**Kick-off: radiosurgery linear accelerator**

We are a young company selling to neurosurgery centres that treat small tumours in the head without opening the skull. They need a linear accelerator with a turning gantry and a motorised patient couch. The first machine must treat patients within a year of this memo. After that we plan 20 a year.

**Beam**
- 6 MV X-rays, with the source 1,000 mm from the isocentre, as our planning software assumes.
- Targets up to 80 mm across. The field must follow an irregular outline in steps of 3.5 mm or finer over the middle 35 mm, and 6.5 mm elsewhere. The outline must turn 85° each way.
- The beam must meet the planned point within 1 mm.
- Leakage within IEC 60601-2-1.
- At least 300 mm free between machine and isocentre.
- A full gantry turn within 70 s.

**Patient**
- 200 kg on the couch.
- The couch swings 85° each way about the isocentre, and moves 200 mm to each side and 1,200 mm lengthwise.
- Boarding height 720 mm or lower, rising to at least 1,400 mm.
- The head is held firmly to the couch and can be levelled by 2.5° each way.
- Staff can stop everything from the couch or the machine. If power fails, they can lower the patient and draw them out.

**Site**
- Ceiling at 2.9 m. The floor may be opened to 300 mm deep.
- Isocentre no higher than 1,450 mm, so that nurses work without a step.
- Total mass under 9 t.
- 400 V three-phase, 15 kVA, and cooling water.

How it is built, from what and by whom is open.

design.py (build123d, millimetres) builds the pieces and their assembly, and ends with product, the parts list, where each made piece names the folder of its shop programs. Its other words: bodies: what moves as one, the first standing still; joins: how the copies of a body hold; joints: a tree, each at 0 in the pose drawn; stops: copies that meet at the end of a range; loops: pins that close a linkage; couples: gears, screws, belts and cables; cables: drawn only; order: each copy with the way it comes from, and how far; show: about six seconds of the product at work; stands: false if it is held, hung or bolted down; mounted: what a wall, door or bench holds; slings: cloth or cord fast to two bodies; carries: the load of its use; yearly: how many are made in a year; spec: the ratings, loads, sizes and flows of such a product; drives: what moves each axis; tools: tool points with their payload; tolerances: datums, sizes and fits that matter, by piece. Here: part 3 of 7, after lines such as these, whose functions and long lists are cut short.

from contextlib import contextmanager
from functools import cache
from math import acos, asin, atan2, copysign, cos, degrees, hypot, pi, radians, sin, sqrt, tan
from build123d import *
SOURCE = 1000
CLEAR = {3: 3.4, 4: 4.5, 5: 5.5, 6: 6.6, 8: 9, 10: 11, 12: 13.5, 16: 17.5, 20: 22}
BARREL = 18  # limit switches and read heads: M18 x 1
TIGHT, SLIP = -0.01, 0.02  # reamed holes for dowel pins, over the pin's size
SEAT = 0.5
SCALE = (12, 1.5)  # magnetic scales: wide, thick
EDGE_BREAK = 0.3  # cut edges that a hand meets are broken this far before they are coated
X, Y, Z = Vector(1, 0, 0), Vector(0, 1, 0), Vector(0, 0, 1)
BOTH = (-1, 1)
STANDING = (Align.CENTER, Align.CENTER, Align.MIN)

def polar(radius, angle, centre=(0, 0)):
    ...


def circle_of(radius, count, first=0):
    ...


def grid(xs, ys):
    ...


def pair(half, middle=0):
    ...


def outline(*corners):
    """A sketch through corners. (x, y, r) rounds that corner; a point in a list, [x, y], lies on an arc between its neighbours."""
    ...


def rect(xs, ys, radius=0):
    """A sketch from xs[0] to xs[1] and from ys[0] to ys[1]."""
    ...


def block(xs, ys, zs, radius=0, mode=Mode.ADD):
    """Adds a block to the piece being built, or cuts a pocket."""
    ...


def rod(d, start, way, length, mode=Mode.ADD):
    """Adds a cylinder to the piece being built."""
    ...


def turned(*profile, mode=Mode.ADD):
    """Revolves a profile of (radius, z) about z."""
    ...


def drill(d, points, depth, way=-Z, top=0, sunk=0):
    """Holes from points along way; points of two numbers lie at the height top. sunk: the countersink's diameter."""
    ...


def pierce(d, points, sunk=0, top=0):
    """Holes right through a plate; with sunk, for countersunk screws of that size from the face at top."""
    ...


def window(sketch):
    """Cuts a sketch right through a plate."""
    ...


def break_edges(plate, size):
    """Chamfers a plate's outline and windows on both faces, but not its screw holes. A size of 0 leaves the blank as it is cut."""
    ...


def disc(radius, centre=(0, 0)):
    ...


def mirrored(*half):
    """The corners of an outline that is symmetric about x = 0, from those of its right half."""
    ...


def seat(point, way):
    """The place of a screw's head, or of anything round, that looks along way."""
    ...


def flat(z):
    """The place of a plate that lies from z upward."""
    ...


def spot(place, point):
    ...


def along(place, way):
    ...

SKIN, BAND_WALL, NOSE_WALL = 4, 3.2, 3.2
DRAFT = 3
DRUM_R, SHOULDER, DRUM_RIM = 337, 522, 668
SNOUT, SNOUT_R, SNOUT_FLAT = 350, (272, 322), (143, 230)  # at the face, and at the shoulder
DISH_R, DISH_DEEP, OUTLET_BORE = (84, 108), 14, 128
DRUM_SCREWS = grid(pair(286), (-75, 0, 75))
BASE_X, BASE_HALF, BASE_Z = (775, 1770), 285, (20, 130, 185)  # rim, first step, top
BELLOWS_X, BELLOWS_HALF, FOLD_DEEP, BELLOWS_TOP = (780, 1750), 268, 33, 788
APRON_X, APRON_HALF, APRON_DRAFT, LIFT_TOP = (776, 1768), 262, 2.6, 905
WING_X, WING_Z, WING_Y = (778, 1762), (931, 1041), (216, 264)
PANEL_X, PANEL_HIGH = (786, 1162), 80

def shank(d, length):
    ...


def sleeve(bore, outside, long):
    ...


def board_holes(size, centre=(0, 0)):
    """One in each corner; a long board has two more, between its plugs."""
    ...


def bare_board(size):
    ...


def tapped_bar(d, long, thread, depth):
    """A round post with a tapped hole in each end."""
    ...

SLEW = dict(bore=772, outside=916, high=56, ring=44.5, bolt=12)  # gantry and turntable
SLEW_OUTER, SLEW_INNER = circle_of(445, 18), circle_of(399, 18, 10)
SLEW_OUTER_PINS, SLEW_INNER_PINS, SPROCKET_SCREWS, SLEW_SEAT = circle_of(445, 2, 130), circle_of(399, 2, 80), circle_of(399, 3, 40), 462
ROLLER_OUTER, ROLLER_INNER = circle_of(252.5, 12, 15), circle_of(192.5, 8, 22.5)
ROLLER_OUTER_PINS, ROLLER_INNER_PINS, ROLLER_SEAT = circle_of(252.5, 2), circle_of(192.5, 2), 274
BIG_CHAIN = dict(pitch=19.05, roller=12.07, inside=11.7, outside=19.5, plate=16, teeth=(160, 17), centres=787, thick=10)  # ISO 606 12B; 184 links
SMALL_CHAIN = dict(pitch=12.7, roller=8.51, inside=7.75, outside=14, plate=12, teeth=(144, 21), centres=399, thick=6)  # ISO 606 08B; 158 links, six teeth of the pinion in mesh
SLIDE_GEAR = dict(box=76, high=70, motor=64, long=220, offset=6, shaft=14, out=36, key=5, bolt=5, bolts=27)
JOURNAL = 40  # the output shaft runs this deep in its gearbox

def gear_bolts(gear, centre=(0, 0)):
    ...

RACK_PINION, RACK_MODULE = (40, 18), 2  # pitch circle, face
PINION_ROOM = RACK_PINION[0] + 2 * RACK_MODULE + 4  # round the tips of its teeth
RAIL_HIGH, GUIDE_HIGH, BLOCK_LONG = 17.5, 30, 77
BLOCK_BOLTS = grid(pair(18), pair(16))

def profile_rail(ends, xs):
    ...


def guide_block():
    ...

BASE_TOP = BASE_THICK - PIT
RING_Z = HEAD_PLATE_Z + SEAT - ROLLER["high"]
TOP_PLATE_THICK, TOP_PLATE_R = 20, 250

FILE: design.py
TOP_PLATE_Z = RING_Z - SMALL_CHAIN["thick"] - TOP_PLATE_THICK
ROUND_PLATE_Z, ROUND_PLATE_THICK, ROUND_PLATE_R = SHOULDER + SKIN, 15, 318
WALL_FOOT = ROUND_PLATE_Z + ROUND_PLATE_THICK
JAW_WALL, JAW_BOX = 15, 150  # thickness, and half the room between the walls
JAW, JAW_LEAN = (86, 124, 75), 1.5  # long, wide, deep; the face leans with the beam's edge
JAW_OPEN, JAW_SHUT = (18, 22), 1.5  # right open, each pair passes 101 at the isocentre, which the leaves cover
JAW_SENSOR_Y, JAW_SENSOR, JAW_PROBE = -28, (14, 56, 10), (4, 76, 8)  # each: across, long, thread's length
JAW_LEVELS = (TOP_PLATE_Z - 41, WALL_FOOT + 41)
JAW_RODS, JAW_ROD_D, BUSH = pair(42), 16, (20, 30)
JAW_MOTOR_BOLTS, JAW_NUT_BOLTS = [(x, 0) for x in pair(24)], [(x, 0) for x in pair(16)]
JAW_SCREW = (10, 92)
WALL_BOLTS = pair(105)
QUARTERS = [Rot(0, 0, 90 * k) for k in range(4)]
WALL_SCREWS = [spot(q, (JAW_BOX + JAW_WALL / 2, y, 0))[:2] for q in QUARTERS for y in WALL_BOLTS]
WALL_PINS = circle_of(JAW_BOX + JAW_WALL / 2, 4)
# The lamp's light is folded once, so that its filament lies as far from the field mirror as the target does.
# The lamp hangs in a corner between the jaws, and its holder is reached from under the round plate once the drum is off.
LIGHT, LIGHT_HIGH, FOLD_Y = Rot(0, 0, 45), 33, -140
MIRROR_BOLTS, LAMP_BOLTS, LAMP_AXIS = [(x, 0) for x in pair(52)], [(x, FOLD_Y) for x in pair(28)], (0, FOLD_Y)
FILAMENT = SOURCE - (TOP_PLATE_Z + TOP_PLATE_THICK + LIGHT_HIGH) + FOLD_Y  # under the folding mirror
LAMP_TUBE, LAMP_STEM, LAMP_THREAD, LAMP_KNOB = (30, 110), 20, 24, (36, 16, 6)  # tube: across, down; knob: across, high, room to turn it in
TOP_PORT, ROUND_PORTS = polar(150, 225), circle_of(240, 2, 56)  # for cables
JAW_BOARD, JAW_BOARD_AT = (90, 80), (-225, -125)

LEAF_Z, LEAF, LEAF_STEP, LEAF_GAP, LEAF_TRAVEL = 420, (130, 62), 0.3, 0.05, 29
FOCUS = SOURCE - LEAF_Z
LEAF_THICK = {"Wide leaf": 3.15, "Middle leaf": 2.55, "Thin leaf": 1.7}  # at half height; 5.5, 4.5 and 3 at the isocentre
BANK = ["Wide leaf"] * 3 + ["Middle leaf"] * 3 + ["Thin leaf"] * 14 + ["Middle leaf"] * 3 + ["Wide leaf"] * 3
LEAF_ROWS, LEAF_SLOT, LEAF_NUT, LEAF_NUT_AT, NUT_PLAY = (22.5, -22.5, 4.5, -4.5, -13.5, 13.5), (71, 2), (6, 5, 1.5), 122, 0.02
BEAD, BEAD_AT, GROOVE, GROOVE_PLAY = 0.96, 33, 1, 0.03  # each leaf runs on a round bead along both edges
GUIDE_Y, GUIDE_HALF, GUIDE_THICK = (33, 98), 42, 14
GUIDE_FACES = {1: 32.1, -1: -31.3}  # of the upper and the lower guide, from the leaves' middle
GUIDE_BOLTS_Y, GUIDE_PINS_Y, GUIDE_BOLT_Z = (58, 78), (46, 90), 8
CHEEK_THICK, MOTOR_PLATE_Y, LEAF_PLATE_THICK, CHEEK_FOOT = 12, 163, 8, 372
CHEEK_X = GUIDE_HALF + CHEEK_THICK / 2
CHEEK_SCREWS, CHEEK_PINS, OUTLET_SCREWS = grid(pair(CHEEK_X), pair(120)), grid(pair(CHEEK_X), (70,)), grid(pair(CHEEK_X), pair(30))
LEAF_PLATE_BOLTS = grid(pair(CHEEK_X), pair(24))
CARD_POSTS, CARD_POST, CARD_TUBE = [(x, 0) for x in pair(CHEEK_X)], 57, (5, 8)
LEAF_MOTOR = (8, 46)
LEAF_BOARD, LEAF_BOARD_Y = (170, 80), 222
LEAF_LEAD = (2.5, 0.1)  # the flanks taper at the tip, so that a leaf finds its way between those of the other bank
SIDE_BLOCK_HALF, SIDE_BLOCK_GAP, SIDE_BLOCK_BOLTS = 45, 0.1, grid(pair(22), (LEAF_Z,))
CAMERA, CAMERA_Y, CAMERA_BOLTS = (40, 22, 4), 130, grid(pair(27), (0,))  # across, high, flange
HANDS = {"A": 1, "B": -1}  # the second bank is the first one's mirror image, so that their steps pass each other


def leaning_frame(across):
    """At the leaves' middle, so far across the beam; its z points at the source."""
    return flat(SOURCE) * Rot(0, -degrees(across / FOCUS), 0) * flat(-FOCUS)


PITCHES = [LEAF_THICK[kind] + LEAF_GAP for kind in BANK]


def leaf_places(hand=1):
    """For each leaf of a bank: its kind, its frame, and where its motor lies across the beam and above the leaves' middle."""
    places = []
    for k, kind in enumerate(BANK):
        frame, row = leaning_frame(hand * (sum(PITCHES[:k]) + PITCHES[k] / 2 - sum(PITCHES) / 2)), LEAF_ROWS[k % len(LEAF_ROWS)]
        x, _, z = spot(frame, (hand * copysign(LEAF_STEP / 2, row), 0, row))
        places.append((kind if hand > 0 else "Mirrored " + kind.lower(), frame, x, z - LEAF_Z))
    return places


def make_top_plate():
    with BuildPart() as plate:
        extrude(disc(TOP_PLATE_R), TOP_PLATE_THICK)
        pierce(70, [(0, 0)])
        pierce(CLEAR[10], ROLLER_INNER)
        pierce(CLEAR[8], WALL_SCREWS, 8, TOP_PLATE_THICK)
        pierce(8 + TIGHT, ROLLER_INNER_PINS)
        pierce(6 + TIGHT, WALL_PINS)
        pierce(5, [spot(LIGHT, p)[:2] for p in MIRROR_BOLTS + LAMP_BOLTS])
        pierce(LAMP_TUBE[0] + 1, [spot(LIGHT, LAMP_AXIS)[:2]])
        pierce(30, [TOP_PORT])
    return plate.part


def make_round_plate():
    with BuildPart() as plate:
        extrude(disc(ROUND_PLATE_R), ROUND_PLATE_THICK)
        pierce(76, [(0, 0)])
        pierce(CLEAR[8], WALL_SCREWS)
        pierce(CLEAR[6], CHEEK_SCREWS, 6, ROUND_PLATE_THICK)
        pierce(6 + SLIP, WALL_PINS)
        pierce(5 + SLIP, CHEEK_PINS)
        pierce(5, DRUM_SCREWS)
        pierce(3, board_holes(JAW_BOARD, JAW_BOARD_AT) + [p for side in BOTH for p in board_holes(LEAF_BOARD, (0, side * LEAF_BOARD_Y))])
        pierce(30, ROUND_PORTS)
        pierce(LAMP_STEM + 2, [spot(LIGHT, LAMP_AXIS)[:2]])
        pierce(4, [(x, side * CAMERA_Y + y) for side in BOTH for x, y in CAMERA_BOLTS])
    return plate.part


def make_jaw_wall():
    """Drawn about the height of its jaw; the lower pair's walls stand upside down."""
    top, foot = TOP_PLATE_Z - JAW_LEVELS[0], WALL_FOOT - JAW_LEVELS[0]
    with BuildPart() as wall:
        extrude(rect(pair(125), (foot, top)), JAW_WALL)
        pierce(CLEAR[8], [(x, 0) for x in JAW_RODS])
        pierce(JAW_SCREW[0] + 7, [(0, 0)])
        pierce(5, JAW_MOTOR_BOLTS)
        pierce(10, [(0, JAW_SENSOR_Y)])
        for y, way in ((top, -Y), (foot, Y)):
            drill(8, [(x, y, JAW_WALL / 2) for x in WALL_BOLTS], 22, way)
            drill(6 + TIGHT, [(0, y, JAW_WALL / 2)], 12, way)
    return wall.part


JAW_TAPS = (4, JAW_NUT_BOLTS + grid((0,), pair(JAW_SENSOR_Y)), 14, Z, 0)


def make_jaw():
    """z runs from its back to its face, and y toward the source."""
    lean = JAW[2] / 2 * tan(radians(JAW_LEAN))
    with BuildPart() as jaw:
        extrude(Plane.YZ * outline((-JAW[2] / 2, 0), (JAW[2] / 2, 0), (JAW[2] / 2, JAW[0] + lean), (-JAW[2] / 2, JAW[0] - lean)), JAW[1] / 2, both=True)
        pierce(BUSH[0], [(x, 0) for x in JAW_RODS])
        drill(JAW_SCREW[0] + 3, [(0, 0)], 60, Z)
        drill(*JAW_TAPS)
    return jaw.part


def make_jaw_bush():
    return sleeve(JAW_ROD_D + 0.04, BUSH[0] + 0.05, BUSH[1])


JAW_ROD_TAPS = [(8, [(0, 0)], 22, Z, 0), (8, [(0, 0)], 22, -Z, 2 * JAW_BOX)]


def make_jaw_rod():
    return tapped_bar(JAW_ROD_D, 2 * JAW_BOX, 8, 22)


def make_jaw_motor():
    """Its flange lies on z = 0 and its lead screw, Tr 10 x 2, points down."""
    with BuildPart() as motor:
        block(pair(31), pair(18), (0, 5), 6)
        turned((0, -JAW_SCREW[1]), (JAW_SCREW[0] / 2, -JAW_SCREW[1]), (JAW_SCREW[0] / 2, 0), (16, 0), (16, 45), (15, 45), (15, 100), (12, 100), (12, 114), (0, 114))
        pierce(CLEAR[5], JAW_MOTOR_BOLTS)
    return motor.part


JAW_NUT_FLANGE = 6


def make_jaw_nut():
    with BuildPart() as nut:
        block(pair(22), pair(11), (0, JAW_NUT_FLANGE), 8)
        rod(18, (0, 0, 0), Z, 18)
        pierce(JAW_SCREW[0] + 0.06, [(0, 0)])
        pierce(CLEAR[4], JAW_NUT_BOLTS)
    return nut.part


def make_jaw_sensor():
    """Its shoulder lies on z = 0, and its M10 nose points down."""
    across, long, nose = JAW_SENSOR
    with BuildPart() as case:
        turned(*shank(10, nose), (5, 0), (across / 2, 0), (across / 2, long), (0, long))
        drill(JAW_PROBE[0] + 0.06, [(0, 0, -nose)], long - 6, Z)
    return case.part

def make_jaw_sensor_rod():
    """It is screwed into the jaw's back, at z = 0."""
    across, long, thread = JAW_PROBE
    with BuildPart() as probe:
        turned(*shank(across, thread), (across / 2, long), (0, long))
    return probe.part


def make_field_mirror():
    """A foil at 45 degrees in an open holder."""
    with BuildPart() as mirror_:
        block(pair(60), pair(36), (0, 4), 4)
        window(rect(pair(36), pair(30)))
        extrude(Plane.YZ * outline((-30, 0), (30, 0), (30, 4), (-16, 50), (-30, 50)), 41, both=True)
        extrude(Plane.YZ * outline((-31, 0), (30, 0), (30, 2.6), (-17.4, 50), (-31, 50)), 36, both=True, mode=Mode.SUBTRACT)
        pierce(CLEAR[5], MIRROR_BOLTS)
    return mirror_.part


def make_field_lamp():
    """The folding mirror in its head looks at the middle of the field mirror; the tube under it has a lens, and a thread for the holder."""
    across, down = LAMP_TUBE
    with BuildPart() as lamp:
        block(pair(36), pair(20, FOLD_Y), (0, 4), 8)
        rod(40, (*LAMP_AXIS, 0), Z, LIGHT_HIGH + 17)
        rod(across, (*LAMP_AXIS, 0), -Z, down)
        drill(LAMP_STEM, [(*LAMP_AXIS, -down)], down + LIGHT_HIGH, Z)
        drill(18, [(0, FOLD_Y + 20, LIGHT_HIGH)], 20, -Y)
        pierce(CLEAR[5], LAMP_BOLTS)
    return lamp.part


LAMP_FOOT = ROUND_PLATE_Z - LAMP_KNOB[2] - LAMP_KNOB[1] - TOP_PLATE_Z - TOP_PLATE_THICK  # heights from the top plate's face
LAMP_SOCKET = LAMP_THREAD - LAMP_TUBE[1]


def make_lamp_holder():
    """With its bulb. Its knob screws the filament along the tube, until the light field matches the beam, and right out for a new bulb; a spring in the thread keeps it set."""
    knob, filament = LAMP_FOOT + LAMP_KNOB[1], LIGHT_HIGH - FILAMENT
    with BuildPart() as holder:
        turned((0, LAMP_FOOT), (LAMP_KNOB[0] / 2, LAMP_FOOT, 2), (LAMP_KNOB[0] / 2, knob), (LAMP_STEM / 2, knob), (LAMP_STEM / 2, LAMP_SOCKET - 1), (LAMP_STEM / 2 - 1, LAMP_SOCKET),
               (5, LAMP_SOCKET), (5, filament + 10, 4), (0, filament + 10))
    return holder.part


def make_jaw_board():
    return bare_board(JAW_BOARD)


@cache
def leaf(thick):
    """x runs from its tip and y toward the source, at which both flanks point. A step in each flank overlaps the neighbour, and any of its slots can take the nut."""
    long, high = LEAF[0], LEAF[1] / 2
    flank = lambda side, y: (side * ((thick + LEAF_GAP) * (1 - y / FOCUS) - LEAF_GAP) / 2, y)

    def section(x, less=0):
        upper, lower = (lambda side, y, step=step: (flank(side, y)[0] + step - side * less, y) for step in (LEAF_STEP / 2, -LEAF_STEP / 2))
        gap = LEAF_GAP + less
        return Plane((x, 0, 0), x_dir=Z, z_dir=-X) * outline(lower(1, -high), lower(1, gap), upper(1, gap), upper(1, high), upper(-1, high), upper(-1, -gap), lower(-1, -gap), lower(-1, -high))

    with BuildPart() as blade:
        extrude(section(LEAF_LEAD[0]), long - LEAF_LEAD[0], dir=X)
        loft([section(0, LEAF_LEAD[1]), section(LEAF_LEAD[0])], ruled=True)
        for side in BOTH:
            window(outline((-1, side * 10), (0, side * 10), (1.1, side * high), (-1, side * high)))  # the tip's facets
            block((6, long), (side * (high - 1), side * BEAD_AT), pair(0.3))
            revolve(Pos(0, side * BEAD_AT) * outline((3, 0), (3, 0.2), (5, BEAD / 2), (long, BEAD / 2), (long, 0)), Axis((0, side * BEAD_AT, 0), X))  # its pointed end leads it into the groove
        for row in LEAF_ROWS:
            window(rect((long - LEAF_SLOT[0], long + 1), pair(LEAF_SLOT[1] / 2, row)))
            window(rect(pair(LEAF_NUT[0] / 2 + NUT_PLAY, LEAF_NUT_AT), pair(LEAF_NUT[1] / 2 + NUT_PLAY, row)))
    return blade.part


def make_thin_leaf():
    return leaf(LEAF_THICK["Thin leaf"])


def make_middle_leaf():
    return leaf(LEAF_THICK["Middle leaf"])


def make_wide_leaf():
    return leaf(LEAF_THICK["Wide leaf"])


def mirrored_leaf(thick):
    with BuildPart() as blade:
        add(mirror(leaf(thick), Plane.XY, mode=Mode.PRIVATE))
    return blade.part


def make_mirrored_thin_leaf():
    return mirrored_leaf(LEAF_THICK["Thin leaf"])


def make_mirrored_middle_leaf():
    return mirrored_leaf(LEAF_THICK["Middle leaf"])


def make_mirrored_wide_leaf():
    return mirrored_leaf(LEAF_THICK["Wide leaf"])


def side_block_taps(side):
    return 4, [(side * GUIDE_HALF, y, z) for y, z in SIDE_BLOCK_BOLTS], 10, -side * X


def side_block(side):
    """It shuts the beam off beside the outermost leaves; its flank has their lean and their step."""
    frame, high, ledge = leaning_frame(side * sum(PITCHES) / 2), LEAF[1] / 2, -side * SIDE_BLOCK_GAP
    flank = [spot(frame, (side * (SIDE_BLOCK_GAP - LEAF_GAP / 2) + up * LEAF_STEP / 2, 0, z))[::2] for up, z in ((-1, -high), (-1, ledge), (1, ledge), (1, high))]
    with BuildPart() as filler:
        extrude(Plane.XZ * outline(*flank, (side * GUIDE_HALF, flank[-1][1]), (side * GUIDE_HALF, flank[0][1])), SIDE_BLOCK_HALF, both=True)
        drill(*side_block_taps(side))
    return filler.part


def make_left_side_block():
    return side_block(-1)


def make_right_side_block():
    return side_block(1)


def make_leaf_camera():
    """It looks down on the tails of a bank, in the light of its own lamps, and reads where each leaf stands."""
    across, high, flange = CAMERA
    with BuildPart() as camera:
        block(pair(33), pair(across / 2), (0, flange), 4)
        block(pair(across / 2), pair(across / 2), (0, high), 3)
        rod(14, (0, 0, high), Z, 8)
        pierce(CLEAR[4], CAMERA_BOLTS)
    return camera.part


LEAF_SCREW = 1


def make_leaf_nut():
    with BuildPart() as nut:
        block(pair(LEAF_NUT[2] / 2), pair(LEAF_NUT[1] / 2), pair(LEAF_NUT[0] / 2))
        pierce(LEAF_SCREW + 0.04, [(0, 0)])
    return nut.part


def make_leaf_motor():
    """Motor, gearhead and encoder; its M6 nose and its lead screw point down."""
    reach = MOTOR_PLATE_Y + LEAF_PLATE_THICK - (LEAF_NUT_AT - LEAF_TRAVEL - LEAF_NUT[0] / 2)
    with BuildPart() as motor:
        turned((0, -reach), (LEAF_SCREW / 2, -reach), (LEAF_SCREW / 2, -7), (3, -7), (3, 0), (LEAF_MOTOR[0] / 2, 0), (LEAF_MOTOR[0] / 2, LEAF_MOTOR[1]), (0, LEAF_MOTOR[1]))
    return motor.part


def guide_grooves(up):
    """For each leaf's bead in the upper (1) or lower (-1) guide: its place across the beam, and its groove's depth."""
    beads = [spot(frame, (0, 0, up * BEAD_AT)) for kind, frame, x, z in leaf_places()]
    return [(round(x, 3), round(up * (z - LEAF_Z - GUIDE_FACES[up]) + BEAD / 2 + GROOVE_PLAY, 3)) for x, y, z in beads]


def leaf_guide(up):
    """Bronze, on which the nickel-plated leaves run dry."""
    with BuildPart() as guide:
        block(pair(GUIDE_HALF), GUIDE_Y, (0, GUIDE_THICK))
        for x, deep in guide_grooves(up):
            block(pair(GROOVE / 2, x), GUIDE_Y, (0, deep), mode=Mode.SUBTRACT)
        for side in BOTH:
            drill(4, [(side * GUIDE_HALF, y, GUIDE_BOLT_Z) for y in GUIDE_BOLTS_Y], 12, -side * X)
            drill(4 + TIGHT, [(side * GUIDE_HALF, y, GUIDE_BOLT_Z) for y in GUIDE_PINS_Y], 10, -side * X)
    return guide.part


def make_leaf_guide():
    return leaf_guide(1)


def make_lower_leaf_guide():
    return leaf_guide(-1)


GUIDE_SCREWS, GUIDE_PINS = (grid([side * y for side in BOTH for y in ys], [LEAF_Z + GUIDE_FACES[up] + up * GUIDE_BOLT_Z for up in BOTH]) for ys in (GUIDE_BOLTS_Y, GUIDE_PINS_Y))


def make_leaf_cheek():
    middle = CHEEK_THICK / 2
    with BuildPart() as cheek:
        extrude(rect(pair(MOTOR_PLATE_Y), (CHEEK_FOOT, ROUND_PLATE_Z)), CHEEK_THICK)
        pierce(CLEAR[4], GUIDE_SCREWS + SIDE_BLOCK_BOLTS)
        pierce(4 + SLIP, GUIDE_PINS)
        drill(5 + TIGHT, [(y, ROUND_PLATE_Z, middle) for x, y in CHEEK_PINS if x > 0], 12, -Y)
        drill(6, [(y, ROUND_PLATE_Z, middle) for x, y in CHEEK_SCREWS if x > 0], 20, -Y)
        drill(4, [(y, CHEEK_FOOT, middle) for x, y in OUTLET_SCREWS if x > 0], 12, Y)
        for side in BOTH:
            drill(4, [(side * MOTOR_PLATE_Y, LEAF_Z + z, middle) for x, z in LEAF_PLATE_BOLTS + CARD_POSTS if x > 0], 16, -side * X)
    return cheek.part


def make_leaf_motor_plate():
    with BuildPart() as plate:
        extrude(rect(pair(GUIDE_HALF + CHEEK_THICK + 2), pair(34), 3), LEAF_PLATE_THICK)
        pierce(6, [(x, z) for kind, frame, x, z in leaf_places()])
        pierce(CLEAR[4], LEAF_PLATE_BOLTS + CARD_POSTS)
    return plate.part


def make_card_post():
    return sleeve(*CARD_TUBE, CARD_POST)


def make_motor_card():
    """The clear card behind the leaf motors; their leads pass its slots."""
    with BuildPart() as card:
        extrude(rect(pair(GUIDE_HALF + CHEEK_THICK + 4), pair(34), 4), 3)
        for row in LEAF_ROWS:
            window(rect(pair(32), pair(2, row), 1.5))
        pierce(CLEAR[4], CARD_POSTS)
    return card.part


def make_leaf_board():
    return bare_board(LEAF_BOARD)


OUTLET_FACE = SNOUT + DISH_DEEP - 8


def make_outlet_ring():
    flange, high = SNOUT + DISH_DEEP - OUTLET_FACE, CHEEK_FOOT - OUTLET_FACE
    with BuildPart() as ring:
        turned((50, 0), (65, 0), (65, 1.5), (73, 1.5), (75, 3), (75, flange), (OUTLET_BORE / 2 - 0.5, flange), (OUTLET_BORE / 2 - 0.5, high), (46, high), (46, 4))
        pierce(CLEAR[4], OUTLET_SCREWS, 4)
    return ring.part


# ---------------------------------------------------------------- turntable and tub
RING_SPACER, TABLE_THICK, TABLE_R, TONGUE = 10, 60 - SEAT, 570, (632, 190)
TABLE_Z = BASE_TOP - SEAT + SLEW["high"] + BIG_CHAIN["thick"] + RING_SPACER
TABLE_TOP = TABLE_Z + TABLE_THICK
DISC_R, DISC_Z, DISC_THICK, DISC_SCREWS = 660, -100, 6, circle_of(545, 5, 36)
DISC_RIM, DISC_RIM_TURNS, DISC_RIM_ANGLES = (632, 36, 10, 78), (60, 140, 220, 300), (-30, -10, 10, 30)  # four arcs stiffen the disc's edge: radius, wide, thick, degrees
DISC_RIM_SCREWS = [polar(DISC_RIM[0], turn + angle) for turn, angle in grid(DISC_RIM_TURNS, DISC_RIM_ANGLES)]
CHEEK_Y, CHEEK_FRONT, CHEEK_PLUGS = (130, 180), 505, grid((527, 571), (-30,))
NECK_X, NECK_Z, HAUNCH_THICK = 630, (86, 106), 80  # cheeks, floor and neck plate make a box; the haunches lead it out to the tub's sides
LAMP_AT, WELL_LAMP_BOLTS = (560, 0), grid((0,), pair(42))
TUB_X, TUB_HALF, TUB_Z, TUB_THICK = (795, 1735), 250, 22, 20
TUB_FLOOR, TUB_RIM, TUB_FRONT, TUB_SIDE = TUB_Z + TUB_THICK, BASE_Z[2] - SKIN, 30, 15
BASE_COVER_SCREWS = grid((900, 1270, 1640), pair(TUB_HALF + TUB_SIDE / 2))
TUB_PORT, TUB_PORT_HIGH = 96, 20  # the cables pass the front wall and the foot beam this far off centre
TUB_PORT_Y, TUB_EARTH = pair(34, TUB_PORT), (960, 138)
REAR_SOCKET = Pos(BASE_X[1] + (BASE_Z[1] - 72) * tan(radians(DRAFT)), 0, 72) * Rot(0, 90 - DRAFT, 0)
SOCKET_BOLTS = grid(pair(17), pair(80))

# ---------------------------------------------------------------- scissor lift
# At its lowest, under the rated load, the ball screw pulls with 69 kN: a third of its thrust bearing's static rating, and half of its nut's.
# The lower middle axle then bears 51 kN a side, 64 MPa on a bush that takes 250.
ARM, ARM_WIDE, ARM_END, ARM_BELLY, ARM_THICK = 800, 92, 38, 60, 20
TORQUE_TUBE, TORQUE_TUBE_AT = (70, 8), 200
PIVOT_X, BEAM_LONG, BEAM_TOP, SLIDER_TOP, WEB = 865, 80, 32, 48, 44
LIFT_PLATE_THICK, LIFT_PLATE_X = 15, (790, 1754)
LIFT_PLATE_Z = LIFT_TOP - LIFT_PLATE_THICK
PIVOT_RISE = GUIDE_HIGH + WEB / 2
PIVOT_Z = (TUB_FLOOR + PIVOT_RISE, LIFT_PLATE_Z - PIVOT_RISE)
STAGE = (PIVOT_Z[1] - PIVOT_Z[0]) / 2
LIFT_RANGE = (-500, 550)
PIN_D, BUSH_D, THRUST, PLAY = 40, 44, 2, 0.1  # ISO 3547 bushes
STUB, STUB_DEEP, STUB_DRILL, PIN_CAP, SCISSOR_HALF = 67, 43, 39.5, (56, 6), 202
PIVOT_SHIM = 3  # laminated; each is peeled or added to until its pivot has its play, whatever the plates' thickness and the weld's shrinkage
INNER_ARMS = SCISSOR_HALF - ARM_THICK - THRUST - PLAY  # their outer face
AXLE_HALF, WIDE_BEAM = SCISSOR_HALF + PIVOT_SHIM, INNER_ARMS - PIVOT_SHIM
NARROW_BEAM = WIDE_BEAM - ARM_THICK - THRUST - PLAY
AXLE_LOCKS = [(0, Y, (ARM_WIDE - PIN_D) / 2), (ARM / 2, X, ARM_END - PIN_D / 2)]  # set screws in an outer arm: eye, way, wall
BEAM_BOLTS = [(0, y) for y in pair(45)]
LIFT_RAIL_X, LIFT_RAIL_Y, LIFT_RAIL_BOLTS = (1292, 1712), pair(85), (1322, 1442, 1562, 1682)
BLOCK_SLOTS = [pair(25, y) for y in LIFT_RAIL_Y]
BRACKET_X, BRACKET_THICK, BRACKET_TOP, LIFT_MOTOR_BOLTS = 1230, 60, 37, grid(pair(43), pair(25))
HUB_OUT, SCREW_END, THRUST_BEARING, SCREW_BUSH, MOTOR_GRIP = 13, 30, (60, 18, 5), (34, 25), 30  # 89306: outside, high, its housing washer
POCKET = (THRUST_BEARING[0] + 2, HUB_OUT + THRUST_BEARING[1])  # wide, deep
GUSSET_Y, GUSSET_THICK = 58, 15
BALL_SCREW, BALL_SCREW_END, BALL_LEAD, BALL_NUT = 40, 1730, 10, (63, 90, 14)
BALL_NUT_BOLTS = [polar(39, end + angle) for end in (0, 180) for angle in (-45, -15, 15, 45)]  # DIN 69051-5, hole pattern 2
STOP_POSTS, STOP_POST, STOP_HEAD, LIFT_BUFFER, STOP_SWITCH_X = grid((980,), pair(95)), 30, 12, (40, 20, 10), -38  # the lift plate comes down on two buffers
STOP_HEAD_TOP = LIFT_PLATE_Z + LIFT_RANGE[0] - LIFT_BUFFER[1]
WIRE_SENSOR_AT, WIRE_SENSOR_BOLTS, WIRE_AT = (926, -116), grid((0,), pair(31)), (926, -132)
APRON_POSTS = grid((880, 1270, 1660), pair(243))
LIFT_PORT, CARRIAGE_PORT, PORT = (985, 0), (1055, 0), (20, 55)  # cable slots, and their half sizes
LATCH_XS, LATCH_Z, LATCH_BOLTS, APRON_STUD = (824, 1720), 845, grid((0,), pair(22)), (975, 872)
SEAM_Z, APRON_SEAM, APRON_SLOT = 885, ((845, 1700), 1.5, 1), ((1362, 1482), 10)  # the seam is a groove, from x to x, wide and deep; the slot lies on it

# ---------------------------------------------------------------- slides and top
LATERAL_RANGE, LONG_RANGE = (-250, 250), (-910, 490)
SLIDE, SLIDE_X = (490, 43, 22), (818, 930, 1615)
FIXED_SLIDE_BOLTS, MOVING_SLIDE_BOLTS = (-200, -40, 40, 200), (-160, -80, 80, 160)
CARRIAGE_Z, CARRIAGE_THICK, CARRIAGE_X, TAIL_END = LIFT_TOP + SLIDE[2], 15, (786, 1755), 2190
CARRIAGE_FLOOR, CARRIAGE_HALF, SIDE_BEAM = CARRIAGE_Z + CARRIAGE_THICK, WING_Y[0], 20
DECK_TOP = 1043
DECK_Z, BEAM_Y = DECK_TOP - CARRIAGE_THICK, CARRIAGE_HALF - SIDE_BEAM / 2
FLOOR_SCREW_X, DECK_SCREW_X = (830, 1270, 1710), (920, 1270, 1710, 2140)
CARRIAGE_END, CARRIAGE_END_SCREWS = 10, grid(pair(BEAM_Y), (960, 1010))
LATERAL_DRIVE, LONG_DRIVE = (1130, 0), (1400, 0)
LATERAL_RACK, LATERAL_RACK_BOLTS = (530, 20), (-200, 0, 200)
GUARD_THICK, GUARD_SCREWS = 20, grid((0,), pair(36))
LONG_RACK, LONG_RACK_BOLTS = (1460, 25), (-660, -220, 220, 660)
OVERRUN = 5  # a screw head passes under an end switch this far before the buffers meet
LATERAL_DOGS = [(x, (end - copysign(OVERRUN, end)) / 2) for x, end in zip((1510, 1480), LATERAL_RANGE)]
LATERAL_SWITCHES, LONG_SWITCHES = [(x, -y) for x, y in LATERAL_DOGS], [(1250, -85), (1340, -60)]
LONG_DOGS = [(x - end + copysign(OVERRUN, end), y) for (x, y), end in zip(LONG_SWITCHES, LONG_RANGE)]
SWITCH_GAP = 6 + 2  # the dog's head, and air
CARRIAGE_EARTH = (1180, 130)
BUFFER = (20, 18, 9)  # across, high, stud; at each end of a slide's travel one is pressed end-on by a steel block
STOP_BLOCK, BUFFER_AXIS, TOP_STOP_HIGH, STOP_BLOCK_BOLTS = (60, 20, 20), 11, 28, grid(pair(9), (0,))
LATERAL_STOPS = [(x, end / 2 + copysign(BUFFER[1] + STOP_BLOCK[0] / 2, end)) for x, end in zip((1712, 1738), LATERAL_RANGE)]  # on the lift plate
LATERAL_STRIKERS = [(x, -end / 2 - copysign(STOP_BLOCK[0] / 2, end)) for (x, y), end in zip(LATERAL_STOPS, LATERAL_RANGE)]  # under the carriage
DECK_STOP = (1340, -125)
TOP_STOPS = [(DECK_STOP[0] - end - copysign(STOP_BLOCK[0] + BUFFER[1], end), DECK_STOP[1]) for end in LONG_RANGE]
LATERAL_READER, LONG_READER, SCALE_SPARE = (1580, 0), (1400, 100), 3
TOP_BLOCKS = grid((850, 1425), pair(172))
WING_MIDDLE, WING_POSTS = sum(WING_Z) / 2, (1220, 1460, 1700)
PANEL_THICK, BEZEL_THICK = 3, 12
PANEL_SCREWS = grid((PANEL_X[0] + 12, PANEL_X[1] + 2), pair(33))
WHEELS, STOP_AT, KEY_ROWS = [(x, 6) for x in (838, 884, 930, 992, 1040, 1088)], (1140, 8), (-30, -19)
KEYS = grid((996, 1021, 1046, 1071, 1096), KEY_ROWS[:1]) + grid((818, 843, 1012, 1032), KEY_ROWS[1:])
ENABLE_AT, ENABLE_BAR, ENABLE_STEMS, STEM_SLOT = (885, KEY_ROWS[0]), (142, 6), pair(55), 1  # a thumbwheel moves the couch only while this bar is held
PANEL_BOARD, PANEL_BOARD_X = (100, 56), 900
BEAM_PORT_X = 1010
LOCK_AT, LOCK_BRACKET = (-196, 1010), ((-216, -176), (912, 1040), 30)
LOCK_BOLTS, LOCK_LEAD = [(-186, z) for z in (950, 980)], (-160, LOCK_AT[1])

TOP_X, TOP_HALF, TOP_Z, TOP_SPLIT = (290, 2400), 265, (1047, 1153), 1225
TOP_SIDE, PANEL_DEEP, DECK_EDGE, SOLE_THICK = 20, 12, 4, 10
SOLE_Z, TOP_INSIDE, UNDER_PANELS = DECK_TOP + GUIDE_HIGH, TOP_HALF - TOP_SIDE, TOP_Z[1] - PANEL_DEEP
SOLE_X = (TOP_X[0] + TOP_SIDE, TOP_X[1] - TOP_SIDE)
TOP_RAIL_X, TOP_RAIL_BOLTS = (295, 2395), range(345, 2380, 250)
SOLE_HALF, SOLE_WINDOW = TOP_INSIDE - TOP_SIDE, ((340, 730), 155)  # beams from below pass the window, between the rails
# A cleat on each edge of the sole takes the spar's load, 4 kN over a guide block, by bolts and dowels. Cleat and spar are reamed together, once they are clamped.
CLEAT, SPAR_BOLTS, SPAR_PINS = (30, 40), range(380, 2380, 130), range(445, 2380, 260)  # wide, high
CLEAT_Y = SOLE_HALF - CLEAT[0] / 2
LONG_RACK_X = LONG_DRIVE[0] - sum(LONG_RANGE) / 2
DECK_PANELS = {"Head panel": (TOP_X[0], 750), "Middle panel": (752, 1235), "Foot panel": (1237, TOP_X[1])}
NOTCH_X = range(341, TOP_X[1], 144)
SIDE_RAIL_Z, SIDE_RAIL_THICK, SIDE_RAIL_FRONT = (1090, 1118), 10, 268
FRONT_RAIL_BOLTS, REAR_RAIL_BOLTS = (330, 1191, 1210), (1240, 1266, 2360)
FRONT_SIDE_BOLTS, REAR_SIDE_BOLTS = (480, 830, 1180), (1254, 1275, 1780, 2280)
END_SCREW_Z, SPAR_SCREWS, RAIL_END_SCREWS = (1080, 1130), grid((322, 1324), (1060,)), grid((298,), pair(8))
STRAP_X, STRAP_TOP = (392, 442), 1415

# ---------------------------------------------------------------- head mount
RING_X, RING_R, RING_CENTRE = (58, 88), (128, 160), 1320
RING_MIDDLE = sum(RING_R) / 2
RING_POSTS = [polar(RING_MIDDLE, angle) for angle in (9, 171, 215, 325)]
RING_STUDS = (-1, 26, 154, 181)
STEM_X, STEM_HALF, STEM_FOOT, STEM_SCREWS = (70, 100), 48, 992, [polar(RING_MIDDLE, angle) for angle in pair(11, -90)]
MOUNT_BAR, MOUNT_Z, MOUNT_CLAMPS = 40, (1055, 1161), grid(pair(100), (1085,))
MOUNT_BLOCK_HALF, MOUNT_BLOCK_Z, MOUNT_BOLTS = 60, (1080, 1140), grid(pair(30), (1110,))
MOUNT_FRONT = TOP_X[0] - MOUNT_BAR
TILT_BOX, TILT_BOLTS = ((108, 188), 50, 1008), grid((124, 172), pair(32))
TILT_PIVOT, TILT_RANGE, TILT_TONGUE, TILT_GAP = (130, 1048), (-3, 3), (18, 16), 10  # tongue: half its width and height
STEM_BOLTS = grid(pair(9), pair(8, TILT_PIVOT[1]))
HEIGHT_LUG, HEIGHT_LUG_Z, HEIGHT_KNOB_X, HEIGHT_TRAVEL, HEIGHT_THREAD = (20, 32), 1100, MOUNT_FRONT + 18, 5, 52
HEAD_POST, PIN_AT, SKULL_PIN = (150, 26, 20), 124, 80
LUG, LUG_BOLTS, BITE_SCREW = (40, 20, 12), grid(pair(11), (152,)), 32


def make_ring_spacer():
    with BuildPart() as ring:
        add(sleeve(760, 840, RING_SPACER))
        pierce(12.5, SLEW_INNER_PINS)
        pierce(CLEAR[12], SLEW_INNER)
    return ring.part


def make_turntable_plate():
    heel = sqrt(TABLE_R**2 - TONGUE[1] ** 2)
    with BuildPart() as plate:
        extrude(outline((heel, -TONGUE[1]), (TONGUE[0], -TONGUE[1]), TONGUE, (heel, TONGUE[1]), [-TABLE_R, 0]), TABLE_THICK)
        pierce(620, [(0, 0)])
        pierce(CLEAR[12], SLEW_INNER)
        pierce(12 + SLIP, SLEW_INNER_PINS)
        drill(6, DISC_SCREWS + [(LAMP_AT[0] + x, y) for x, y in WELL_LAMP_BOLTS], 20, top=TABLE_THICK)
    return plate.part


def make_floor_disc():
    with BuildPart() as plate:
        extrude(disc(DISC_R), DISC_THICK)
        window(rect((CHEEK_FRONT - 3, DISC_R + 10), pair(CHEEK_Y[1] + 8), 6))
        pierce(CLEAR[6], DISC_SCREWS)
        pierce(CLEAR[5], DISC_RIM_SCREWS, 5, DISC_THICK)
    return plate.part


def make_disc_rim():
    radius, wide, thick, arc = DISC_RIM
    with BuildPart() as rim:
        revolve(Rot(0, 0, -arc / 2) * (Plane.XZ * rect(pair(wide / 2, radius), (0, thick))), Axis.Z, arc)
        pierce(5, [polar(radius, angle) for angle in DISC_RIM_ANGLES])
    return rim.part


def make_disc_spacer():
    return sleeve(CLEAR[6], 25, DISC_Z - TABLE_TOP)


def make_well_lamp():
    with BuildPart() as lamp:
        block(pair(14), pair(52), (0, 4), 6)
        block(pair(6), pair(15), (0, 70))
        with Locations(Pos(10, 0, 75) * Rot(0, -105, 0)):
            Cone(16, 26, 45, align=STANDING)
        pierce(CLEAR[6], WELL_LAMP_BOLTS)
    return lamp.part


def make_cheek():
    """It rises from the turntable and crosses the floor's rim."""
    thick = CHEEK_Y[1] - CHEEK_Y[0]
    with BuildPart() as cheek:
        extrude(outline((CHEEK_FRONT, TABLE_TOP), (TONGUE[0] - 6, TABLE_TOP), (TONGUE[0] - 6, TUB_Z, 14), (TUB_X[0], TUB_Z), (TUB_X[0], 110), (622, 106), (CHEEK_FRONT, 42)), thick)
        drill(5, CHEEK_PLUGS, 14, Z)
        drill(5, CHEEK_PLUGS, 14, top=thick)
    return cheek.part


def make_neck_plate():
    with BuildPart() as plate:
        extrude(rect((NECK_X, TUB_X[0]), pair(CHEEK_Y[0])), NECK_Z[1] - NECK_Z[0])
    return plate.part


def make_haunch():
    """Drawn about the cheek's outer face; it serves both sides."""
    reach = TUB_HALF - CHEEK_Y[1]
    with BuildPart() as wedge:
        extrude(outline((NECK_X + 15, 0), (TUB_X[0], 0), (TUB_X[0], reach), (NECK_X + 15, 20)), HAUNCH_THICK)
    return wedge.part


def make_tub_floor(edge=EDGE_BREAK):
    with BuildPart() as floor:
        extrude(outline((NECK_X + 15, -CHEEK_Y[0]), (TUB_X[0], -CHEEK_Y[0]), (TUB_X[0], -TUB_HALF), (TUB_X[1], -TUB_HALF), (TUB_X[1], TUB_HALF), (TUB_X[0], TUB_HALF),
                        (TUB_X[0], CHEEK_Y[0]), (NECK_X + 15, CHEEK_Y[0])), TUB_THICK)
        pierce(16, [(PIVOT_X, y) for x, y in BEAM_BOLTS])
        pierce(CLEAR[6], grid(LIFT_RAIL_BOLTS, LIFT_RAIL_Y))
        pierce(6, [TUB_EARTH])
        pierce(5, [(WIRE_SENSOR_AT[0] + x, WIRE_SENSOR_AT[1] + y) for x, y in WIRE_SENSOR_BOLTS])
        break_edges(floor, edge)
    return floor.part


def make_tub_front():
    with BuildPart() as wall:
        extrude(rect(pair(TUB_HALF), (TUB_FLOOR, 170)), TUB_FRONT)
        window(rect((TUB_PORT_Y[0], CHEEK_Y[0] - 1), (TUB_Z, TUB_FLOOR + TUB_PORT_HIGH + 8), 8))
    return wall.part


def slider_x(lift):
    return PIVOT_X + sqrt(ARM**2 - (STAGE + lift / 2) ** 2)


# At the top of the travel the edge of the lower slider's cap trips it; a little further on the slider meets the lift bracket.
LIFT_SWITCH = (round(slider_x(LIFT_RANGE[1]) - PIN_CAP[0] / 2), PIVOT_Z[0])
LIFT_SWITCH_Y = SCISSOR_HALF + PIN_CAP[1] + 2


def make_tub_side(edge=EDGE_BREAK):
    with BuildPart() as wall:
        extrude(outline((TUB_X[0], TUB_Z), (TUB_X[1], TUB_Z), (TUB_X[1], TUB_RIM), (TUB_X[0] + 25, TUB_RIM), (TUB_X[0], 122)), TUB_SIDE)
        pierce(BARREL, [LIFT_SWITCH])
        drill(5, [(x, TUB_RIM, TUB_SIDE / 2) for x, y in BASE_COVER_SCREWS if y > 0], 16, -Y)
        break_edges(wall, edge)
    return wall.part


def bracket_pocket():
    half = POCKET[0] / 2
    return outline((half, BRACKET_TOP + 15), (-half, BRACKET_TOP + 15), (-half, 0), [0, -half], (half, 0))


def make_lift_bracket(pocket=True):
    """The ball screw's pull bears on the floor of its pocket, through the thrust bearing. The pocket is open above, so that the motor lifts out."""
    with BuildPart() as bracket:
        extrude(outline(*mirrored((88, -PIVOT_RISE), (88, 0), (GUSSET_Y + GUSSET_THICK, BRACKET_TOP))), BRACKET_THICK)
        pierce(CLEAR[8], LIFT_MOTOR_BOLTS)
        if pocket:
            extrude(bracket_pocket(), POCKET[1], mode=Mode.SUBTRACT)
            pierce(SCREW_BUSH[0], [(0, 0)])
            drill(15, LIFT_MOTOR_BOLTS, BRACKET_THICK - MOTOR_GRIP, top=BRACKET_THICK)
    return bracket.part


def make_thrust_bearing():
    """Its housing washer."""
    return sleeve(SCREW_END + 2, THRUST_BEARING[0], THRUST_BEARING[2])


def make_thrust_bearing_cage():
    """Its shaft washer, with the rollers."""
    return sleeve(SCREW_END + 0.02, THRUST_BEARING[0], THRUST_BEARING[1] - THRUST_BEARING[2])


def make_screw_bush():
    return sleeve(SCREW_END + 0.06, SCREW_BUSH[0] + 0.05, SCREW_BUSH[1])


def make_stop_post():
    with BuildPart() as post:
        rod(STOP_POST, (0, 0, 0), Z, STOP_HEAD_TOP - STOP_HEAD - TUB_FLOOR)
    return post.part


def make_stop_head():
    """It carries a buffer, and a switch that the lift plate trips just before it."""
    with BuildPart() as head:
        extrude(rect((STOP_SWITCH_X - 17, 20), pair(20), 6), STOP_HEAD)
        pierce(8, [(0, 0)])
        pierce(BARREL, [(STOP_SWITCH_X, 0)])
    return head.part


def make_lift_buffer():
    with BuildPart() as buffer:
        turned(*shank(8, LIFT_BUFFER[2]), (4, 0), (LIFT_BUFFER[0] / 2, 0), (LIFT_BUFFER[0] / 2, LIFT_BUFFER[1]), (0, LIFT_BUFFER[1]))
    return buffer.part


WIRE_SENSOR_HIGH = 76


def make_wire_sensor():
    """Its wire hangs on the lift plate, and so reads the couch's height itself. Over the lift's travel 266 to 1316 of its 1500 are out."""
    with BuildPart() as sensor:
        block(pair(17), pair(38), (0, 4), 4)
        block(pair(17), pair(26), (0, WIRE_SENSOR_HIGH - 10), 3)
        rod(10, (0, WIRE_AT[1] - WIRE_SENSOR_AT[1], 0), Z, WIRE_SENSOR_HIGH)
        pierce(CLEAR[5], WIRE_SENSOR_BOLTS)
    return sensor.part


def make_gusset():
    """It ties the bracket back toward the foot beam."""
    toe = PIVOT_X + BEAM_LONG / 2 + 5
    with BuildPart() as gusset:
        extrude(outline((toe, TUB_FLOOR), (BRACKET_X, TUB_FLOOR), (BRACKET_X, PIVOT_Z[0] + BRACKET_TOP), (toe, TUB_FLOOR + 20)), GUSSET_THICK)
    return gusset.part


def base_cover_holes():
    drill(CLEAR[5], BASE_COVER_SCREWS, SKIN, top=BASE_Z[2])
    drill(CLEAR[4], [spot(REAR_SOCKET, (*p, 0)) for p in SOCKET_BOLTS], 2 * SKIN, Vector(along(REAR_SOCKET, -Z)))
    drill(24, [spot(REAR_SOCKET, (0, 0, 0))], 2 * SKIN, Vector(along(REAR_SOCKET, -Z)))


def make_pendant_socket():
    with BuildPart() as panel:
        block(pair(28), pair(95), (0, 3), 5)
        for y in pair(40):
            rod(34, (0, y, 0), Z, 14)
            drill(24, [(0, y)], 9, top=14)
        rod(22, (14, 0, 0), Z, 12)  # the key that lowers the couch from the battery
        pierce(CLEAR[4], SOCKET_BOLTS)
    return panel.part


def scissor_arm(bushes):
    """bushes: how many of its three eyes take a bush; the others hold an axle."""
    eyes = [(x, 0) for x in (-ARM / 2, 0, ARM / 2)]
    half = [(ARM_BELLY, -ARM_WIDE / 2), (ARM / 2, -ARM_END), [ARM / 2 + ARM_END, 0], (ARM / 2, ARM_END), (ARM_BELLY, ARM_WIDE / 2)]
    with BuildPart() as arm:
        extrude(outline(*mirrored(*half)), ARM_THICK)
        pierce(BUSH_D, eyes[:bushes])
        for x, way, wall in AXLE_LOCKS[bushes - 1:]:
            pierce(PIN_D, [(x, 0)])
            drill(8, [Vector(x, 0, ARM_THICK / 2) + way * (PIN_D / 2 + wall)], wall + 2, -way)
    return arm.part


def make_inner_arm():
    return scissor_arm(3)


def make_outer_arm():
    return scissor_arm(1)


def make_torque_tube():
    """It keeps the couch from rolling. The arms' bores are finished in line once it is welded in."""
    return sleeve(TORQUE_TUBE[0] - 2 * TORQUE_TUBE[1], TORQUE_TUBE[0], 2 * (INNER_ARMS - ARM_THICK))


def make_pivot_bush():
    return sleeve(PIN_D, BUSH_D + 0.05, ARM_THICK)


def make_thrust_washer():
    return sleeve(PIN_D + 0.2, 60, THRUST)


def make_pivot_shim():
    return sleeve(PIN_D + 0.2, PIN_CAP[0], PIVOT_SHIM)


STUB_TAP = (8, [(0, 0)], 26, -Z, STUB)
AXLE_TAPS = [(8, [(0, 0)], 26, Z, 0), (8, [(0, 0)], 26, -Z, 2 * AXLE_HALF)]


def make_stub_pin():
    with BuildPart() as pin:
        rod(PIN_D - 0.04, (0, 0, 0), Z, STUB)
        drill(*STUB_TAP)
    return pin.part


def make_axle():
    return tapped_bar(PIN_D - 0.04, 2 * AXLE_HALF, 8, 26)


def make_pin_cap():
    with BuildPart() as cap:
        extrude(disc(PIN_CAP[0] / 2), PIN_CAP[1])
        pierce(CLEAR[8], [(0, 0)], 8, PIN_CAP[1])
    return cap.part


def cross_beam(half, ys):
    """Drawn across the couch about its pins, each of which a set screw holds."""
    block(pair(half), ys, (0, BEAM_LONG))
    for side in BOTH:
        with Locations(seat((side * half, 0, BEAM_LONG / 2), -side * X)):
            Cylinder(PIN_D / 2, STUB_DEEP, align=STANDING, mode=Mode.SUBTRACT)
            with Locations((0, 0, STUB_DEEP)):
                Cone(STUB_DRILL / 2, 0, STUB_DRILL / 2 / tan(radians(59)), align=STANDING, mode=Mode.SUBTRACT)  # the drill's point
    drill(8, grid(pair(half - STUB_DEEP / 2), (0,)), (BEAM_LONG - PIN_D) / 2 + 2, top=BEAM_LONG)


def make_foot_beam():
    with BuildPart() as beam:
        cross_beam(NARROW_BEAM, (-PIVOT_RISE, BEAM_TOP))
        window(rect(TUB_PORT_Y, (-PIVOT_RISE - 1, TUB_PORT_HIGH - PIVOT_RISE)))
        drill(CLEAR[16], [(y, BEAM_TOP, BEAM_LONG / 2) for x, y in BEAM_BOLTS], 100, -Y)
    return beam.part


def make_head_beam():
    with BuildPart() as beam:
        cross_beam(WIDE_BEAM, (-PIVOT_RISE, BEAM_TOP))
        drill(16, [(y, -PIVOT_RISE, BEAM_LONG / 2) for x, y in BEAM_BOLTS], 36, Y)
    return beam.part


def slider(half, top):
    """A beam with slots for its two guide blocks, and for their screws' heads."""
    cross_beam(half, pair(top))
    for xs, side in grid(BLOCK_SLOTS, BOTH):
        window(rect(xs, sorted((side * WEB / 2, side * (top + 1)))))
    drill(CLEAR[5], [(rail + y, WEB / 2, BEAM_LONG / 2 + x) for rail in LIFT_RAIL_Y for x, y in BLOCK_BOLTS], WEB, -Y)


def make_lower_slider():
    with BuildPart() as beam:
        slider(WIDE_BEAM, SLIDER_TOP)
        pierce(BALL_NUT[0], [(0, 0)])
        drill(8, BALL_NUT_BOLTS, 24, top=BEAM_LONG)
    return beam.part


def make_upper_slider():
    with BuildPart() as beam:
        slider(NARROW_BEAM, BEAM_TOP)
    return beam.part


def make_lift_rail():
    return profile_rail(LIFT_RAIL_X, LIFT_RAIL_BOLTS)


def make_lift_block():
    return guide_block()


LIFT_MOTOR_TAPS = (8, LIFT_MOTOR_BOLTS, 20, Z, 0)
SCREW_FLAT, SCREW_DEEP = 14, 20  # the screw's end reaches this far past the motor's flange
HUB_TAP = (6, [(0, 27, 7 - HUB_OUT)], 27 - SCREW_FLAT, -Y)


def make_lift_motor():
    """Planetary gearbox, servo motor, brake and encoder; its flange lies on z = 0."""
    with BuildPart() as motor:
        block(pair(54), pair(48), (0, 24), 10)
        rod(96, (0, 0, 0), Z, 110)
        block(pair(48), pair(48), (110, 270), 14)
        rod(80, (0, 0, 0), Z, 322)
        drill(54.04, [(0, 0)], JOURNAL, Z)
        drill(*LIFT_MOTOR_TAPS)
    return motor.part

def make_lift_motor_hub():
    """The ball screw's end is screwed into it, M30 x 1.5, and locked by a set screw on its flat. It floats on the gearbox's splines and bears on the thrust bearing."""
    with BuildPart() as hub:
        turned((0, JOURNAL), (27, JOURNAL), (27, -HUB_OUT), (SCREW_END / 2, -HUB_OUT), (SCREW_END / 2, SCREW_DEEP + 4), (0, SCREW_DEEP + 4))
        drill(*HUB_TAP)
    return hub.part


def make_ball_screw():
    shoulder, long = BRACKET_THICK + 1, BALL_SCREW_END - BRACKET_X
    with BuildPart() as screw:
        turned(*shank(SCREW_END, SCREW_DEEP), (SCREW_END / 2, shoulder), (BALL_SCREW / 2, shoulder), (BALL_SCREW / 2, long - 1), (BALL_SCREW / 2 - 1, long), (0, long))
        block(pair(SCREW_END / 2), (SCREW_FLAT, SCREW_END), pair(4, HUB_OUT - 7), mode=Mode.SUBTRACT)
    return screw.part


def make_ball_nut():
    """DIN 69051, with its safety nut."""
    with BuildPart() as nut:
        rod(93, (0, 0, 0), Z, BALL_NUT[2])
        block(pair(50), pair(35), (0, BALL_NUT[2]), mode=Mode.INTERSECT)
        rod(BALL_NUT[0] - 0.1, (0, 0, 0), -Z, BALL_NUT[1] - BALL_NUT[2])
        pierce(BALL_SCREW + 0.04, [(0, 0)])
        pierce(CLEAR[8], BALL_NUT_BOLTS)
    return nut.part


def rack_x():
    return LATERAL_DRIVE[0] - RACK_PINION[0] / 2 - LATERAL_RACK[1] / 2 - 0.05


def rack_y():
    return LONG_DRIVE[1] + RACK_PINION[0] / 2 + LONG_RACK[1] / 2 + 0.05


def stop_bolts(blocks, heading=0):
    return [polar(along, heading, at) for at in blocks for along, _ in STOP_BLOCK_BOLTS]


def make_lift_plate(edge=EDGE_BREAK):
    with BuildPart() as plate:
        extrude(rect(LIFT_PLATE_X, pair(TUB_HALF + 4), 22), LIFT_PLATE_THICK)
        window(rect((1180, 1560), pair(55), 30))
        window(rect(pair(PORT[0], LIFT_PORT[0]), pair(PORT[1]), 15))
        pierce(CLEAR[16], [(PIVOT_X, y) for x, y in BEAM_BOLTS])
        pierce(CLEAR[6], grid(LIFT_RAIL_BOLTS, LIFT_RAIL_Y) + APRON_POSTS + grid(SLIDE_X, FIXED_SLIDE_BOLTS) + grid((rack_x(),), LATERAL_RACK_BOLTS))
        pierce(CLEAR[6], stop_bolts(LATERAL_STOPS, 90))
        pierce(6, [*LATERAL_DOGS, WIRE_AT])
        break_edges(plate, edge)
    return plate.part


def make_buffer():
    with BuildPart() as buffer:
        turned(*shank(6, BUFFER[2]), (3, 0), (BUFFER[0] / 2, 0), (BUFFER[0] / 2, BUFFER[1]), (0, BUFFER[1]))
    return buffer.part


def stop_bar(high):
    block(pair(STOP_BLOCK[0] / 2), pair(STOP_BLOCK[1] / 2), (0, high))
    drill(6, STOP_BLOCK_BOLTS, 16, Z)


def make_stop_block():
    """Either end takes a buffer."""
    with BuildPart() as stop:
        stop_bar(STOP_BLOCK[2])
        for side in BOTH:
            drill(6, [(side * STOP_BLOCK[0] / 2, 0, BUFFER_AXIS)], 13, -side * X)
    return stop.part


def make_top_stop():
    with BuildPart() as stop:
        stop_bar(TOP_STOP_HIGH)
    return stop.part


def tape_scale(span):
    with BuildPart() as tape:
        block((-span[1] - SCALE_SPARE, SCALE_SPARE - span[0]), pair(SCALE[0] / 2), (0, SCALE[1]))
    return tape.part


def make_lateral_scale():
    return tape_scale(LATERAL_RANGE)


def make_long_scale():
    return tape_scale(LONG_RANGE)


def apron_side(side, x, z):
    """A place on the apron's drafted side; z looks outward."""
    return Pos(x, side * (APRON_HALF + (z - BELLOWS_TOP) * tan(radians(APRON_DRAFT))), z) * Rot(-side * (90 + APRON_DRAFT), 0, 0)


def seam_place(side):
    """Square to the other side, on which the apron lies when it is routed."""
    return apron_side(side, 0, SEAM_Z) * Rot(2 * side * APRON_DRAFT, 0, 0)


def apron_seam():
    return rect(APRON_SEAM[0], pair(APRON_SEAM[1] / 2), 0.7)


def apron_slot():
    return rect(APRON_SLOT[0], pair(APRON_SLOT[1] / 2), 4.5)


def apron_holes():
    for side in BOTH:
        for latch in (apron_side(side, x, LATCH_Z) for x in LATCH_XS):
            drill(CLEAR[4], [spot(latch, (*p, 0)) for p in LATCH_BOLTS], 2 * SKIN, Vector(along(latch, -Z)))
        stud = apron_side(side, *APRON_STUD)
        drill(CLEAR[6], [spot(stud, (0, 0, 0))], 2 * SKIN, Vector(along(stud, -Z)))
        extrude(seam_place(side) * apron_seam(), APRON_SEAM[2], both=True, mode=Mode.SUBTRACT)
    extrude(seam_place(-1) * apron_slot(), 3 * SKIN, both=True, mode=Mode.SUBTRACT)


def make_apron_post():
    with BuildPart() as post:
        rod(20, (0, 0, 0), Z, LIFT_PLATE_Z - BELLOWS_TOP - SKIN)
        drill(6, [(0, 0)], 22, top=LIFT_PLATE_Z - BELLOWS_TOP - SKIN)
    return post.part


def make_apron_latch():
    """Drawn shut and without its hook; screws hold the apron."""
    with BuildPart() as latch:
        block(pair(12), pair(30), (0, 2), 3)
        extrude(Plane.YZ * outline((-15, 0), (15, 0), (15, 6), (-8, 11), (-15, 8)), 9, both=True)
        pierce(CLEAR[4], LATCH_BOLTS)
    return latch.part


FIXED_SLIDE_TAPS = (6, grid((0,), FIXED_SLIDE_BOLTS), 8, Z, 0)
MOVING_SLIDE_TAPS = (6, grid((0,), MOVING_SLIDE_BOLTS), 13, -Z, SLIDE[2])


def slide_section(play):
    return Plane.XZ * outline(*mirrored((13 + play, 8 - play), (17 + play, 13), (13 + play, 18), (13 + play, SLIDE[2])))


def make_slide_channel():
    with BuildPart() as channel:
        block(pair(SLIDE[1] / 2), pair(SLIDE[0] / 2), (0, SLIDE[2] - 2))
        extrude(slide_section(0.03), SLIDE[0], both=True, mode=Mode.SUBTRACT)
        drill(*FIXED_SLIDE_TAPS)
    return channel.part


def make_slide_runner():
    with BuildPart() as runner:
        extrude(slide_section(0), SLIDE[0] / 2, both=True)
        drill(*MOVING_SLIDE_TAPS)
    return runner.part


def rack_taps(bolts):
    return 6, [(x, 0) for x in bolts], 15, Z, 0


def rack(size, bolts):
    """Module 2, drawn to its pitch line."""
    with BuildPart() as bar:
        block(pair(size[0] / 2), pair(size[1] / 2), (0, size[1]))
        drill(*rack_taps(bolts))
    return bar.part


def make_lateral_rack():
    return rack(LATERAL_RACK, LATERAL_RACK_BOLTS)


def make_long_rack():
    return rack(LONG_RACK, LONG_RACK_BOLTS)


def make_pinion_guard():
    """It keeps fingers from the nip when the carriage stands at the lift plate's edge."""
    mouth, room = RACK_MODULE + 3 - RACK_PINION[0] / 2, PINION_ROOM / 2
    with BuildPart() as guard:
        extrude(outline((mouth, -50), (40, -50, 10), (40, 50, 10), (mouth, 50)), GUARD_THICK)
        window(outline((mouth - 1, -room), (0, -room), [room, 0], (0, room), (mouth - 1, room)))
        pierce(CLEAR[5], GUARD_SCREWS, 5)
    return guard.part


def make_carriage_floor():
    with BuildPart() as floor:
        extrude(rect(CARRIAGE_X, pair(CARRIAGE_HALF)), CARRIAGE_THICK)
        pierce(PINION_ROOM, [LATERAL_DRIVE])
        pierce(5, [(LATERAL_DRIVE[0] + x, y) for x, y in GUARD_SCREWS])
        window(rect(pair(PORT[0], CARRIAGE_PORT[0]), pair(PORT[1]), 15))
        pierce(CLEAR[5], gear_bolts(SLIDE_GEAR, LATERAL_DRIVE), 5)
        pierce(CLEAR[8], grid(FLOOR_SCREW_X, pair(BEAM_Y)), 8)
        pierce(CLEAR[6], grid(SLIDE_X, MOVING_SLIDE_BOLTS) + stop_bolts(LATERAL_STRIKERS, 90))
        pierce(BARREL, [*LATERAL_SWITCHES, LATERAL_READER])
        pierce(6, [CARRIAGE_EARTH])
    return floor.part


def make_side_beam(edge=EDGE_BREAK):
    """It runs on past the lift as the carriage's tail."""
    middle = SIDE_BEAM / 2
    with BuildPart() as beam:
        extrude(rect((CARRIAGE_X[0], TAIL_END), (CARRIAGE_FLOOR, DECK_Z)), SIDE_BEAM)
        pierce(30, [(BEAM_PORT_X, WING_MIDDLE)])
        pierce(CLEAR[6], grid(WING_POSTS, (WING_MIDDLE,)))
        pierce(3, board_holes(PANEL_BOARD, (PANEL_BOARD_X, WING_MIDDLE)))
        drill(8, [(x, CARRIAGE_FLOOR, middle) for x in FLOOR_SCREW_X], 22, Y)
        drill(8, [(x, DECK_Z, middle) for x in DECK_SCREW_X], 22, -Y)
        for x, way in ((CARRIAGE_X[0], X), (TAIL_END, -X)):
            drill(6, [(x, z, middle) for y, z in CARRIAGE_END_SCREWS if y > 0], 18, way)
        break_edges(beam, edge)
    return beam.part


def make_carriage_deck():
    with BuildPart() as deck:
        extrude(rect((CARRIAGE_X[0], TAIL_END), pair(CARRIAGE_HALF)), CARRIAGE_THICK)
        pierce(PINION_ROOM, [LONG_DRIVE])
        pierce(CLEAR[5], gear_bolts(SLIDE_GEAR, LONG_DRIVE), 5, CARRIAGE_THICK)
        pierce(CLEAR[8], grid(DECK_SCREW_X, pair(BEAM_Y)), 8, CARRIAGE_THICK)
        pierce(CLEAR[5], [(x + dx, y + dy) for x, y in TOP_BLOCKS for dx, dy in BLOCK_BOLTS])
        pierce(BARREL, [*LONG_SWITCHES, LONG_READER])
        pierce(CLEAR[6], stop_bolts([DECK_STOP]))
    return deck.part


def make_carriage_end():
    with BuildPart() as plate:
        extrude(rect(pair(CARRIAGE_HALF), (CARRIAGE_Z, DECK_TOP)), CARRIAGE_END)
        pierce(CLEAR[6], CARRIAGE_END_SCREWS, 6)
        pierce(6, LOCK_BOLTS)
        pierce(7, [LOCK_LEAD])
    return plate.part


def make_lock_bracket():
    with BuildPart() as bracket:
        block(*LOCK_BRACKET[:2], (0, LOCK_BRACKET[2]))
        pierce(CLEAR[6], LOCK_BOLTS)
        drill(12, [LOCK_AT], 24, Z)
        drill(4.5, [(LOCK_BRACKET[0][1], LOCK_AT[1], 20)], LOCK_BRACKET[0][1] - LOCK_AT[0], -X)  # for the lead
    return bracket.part
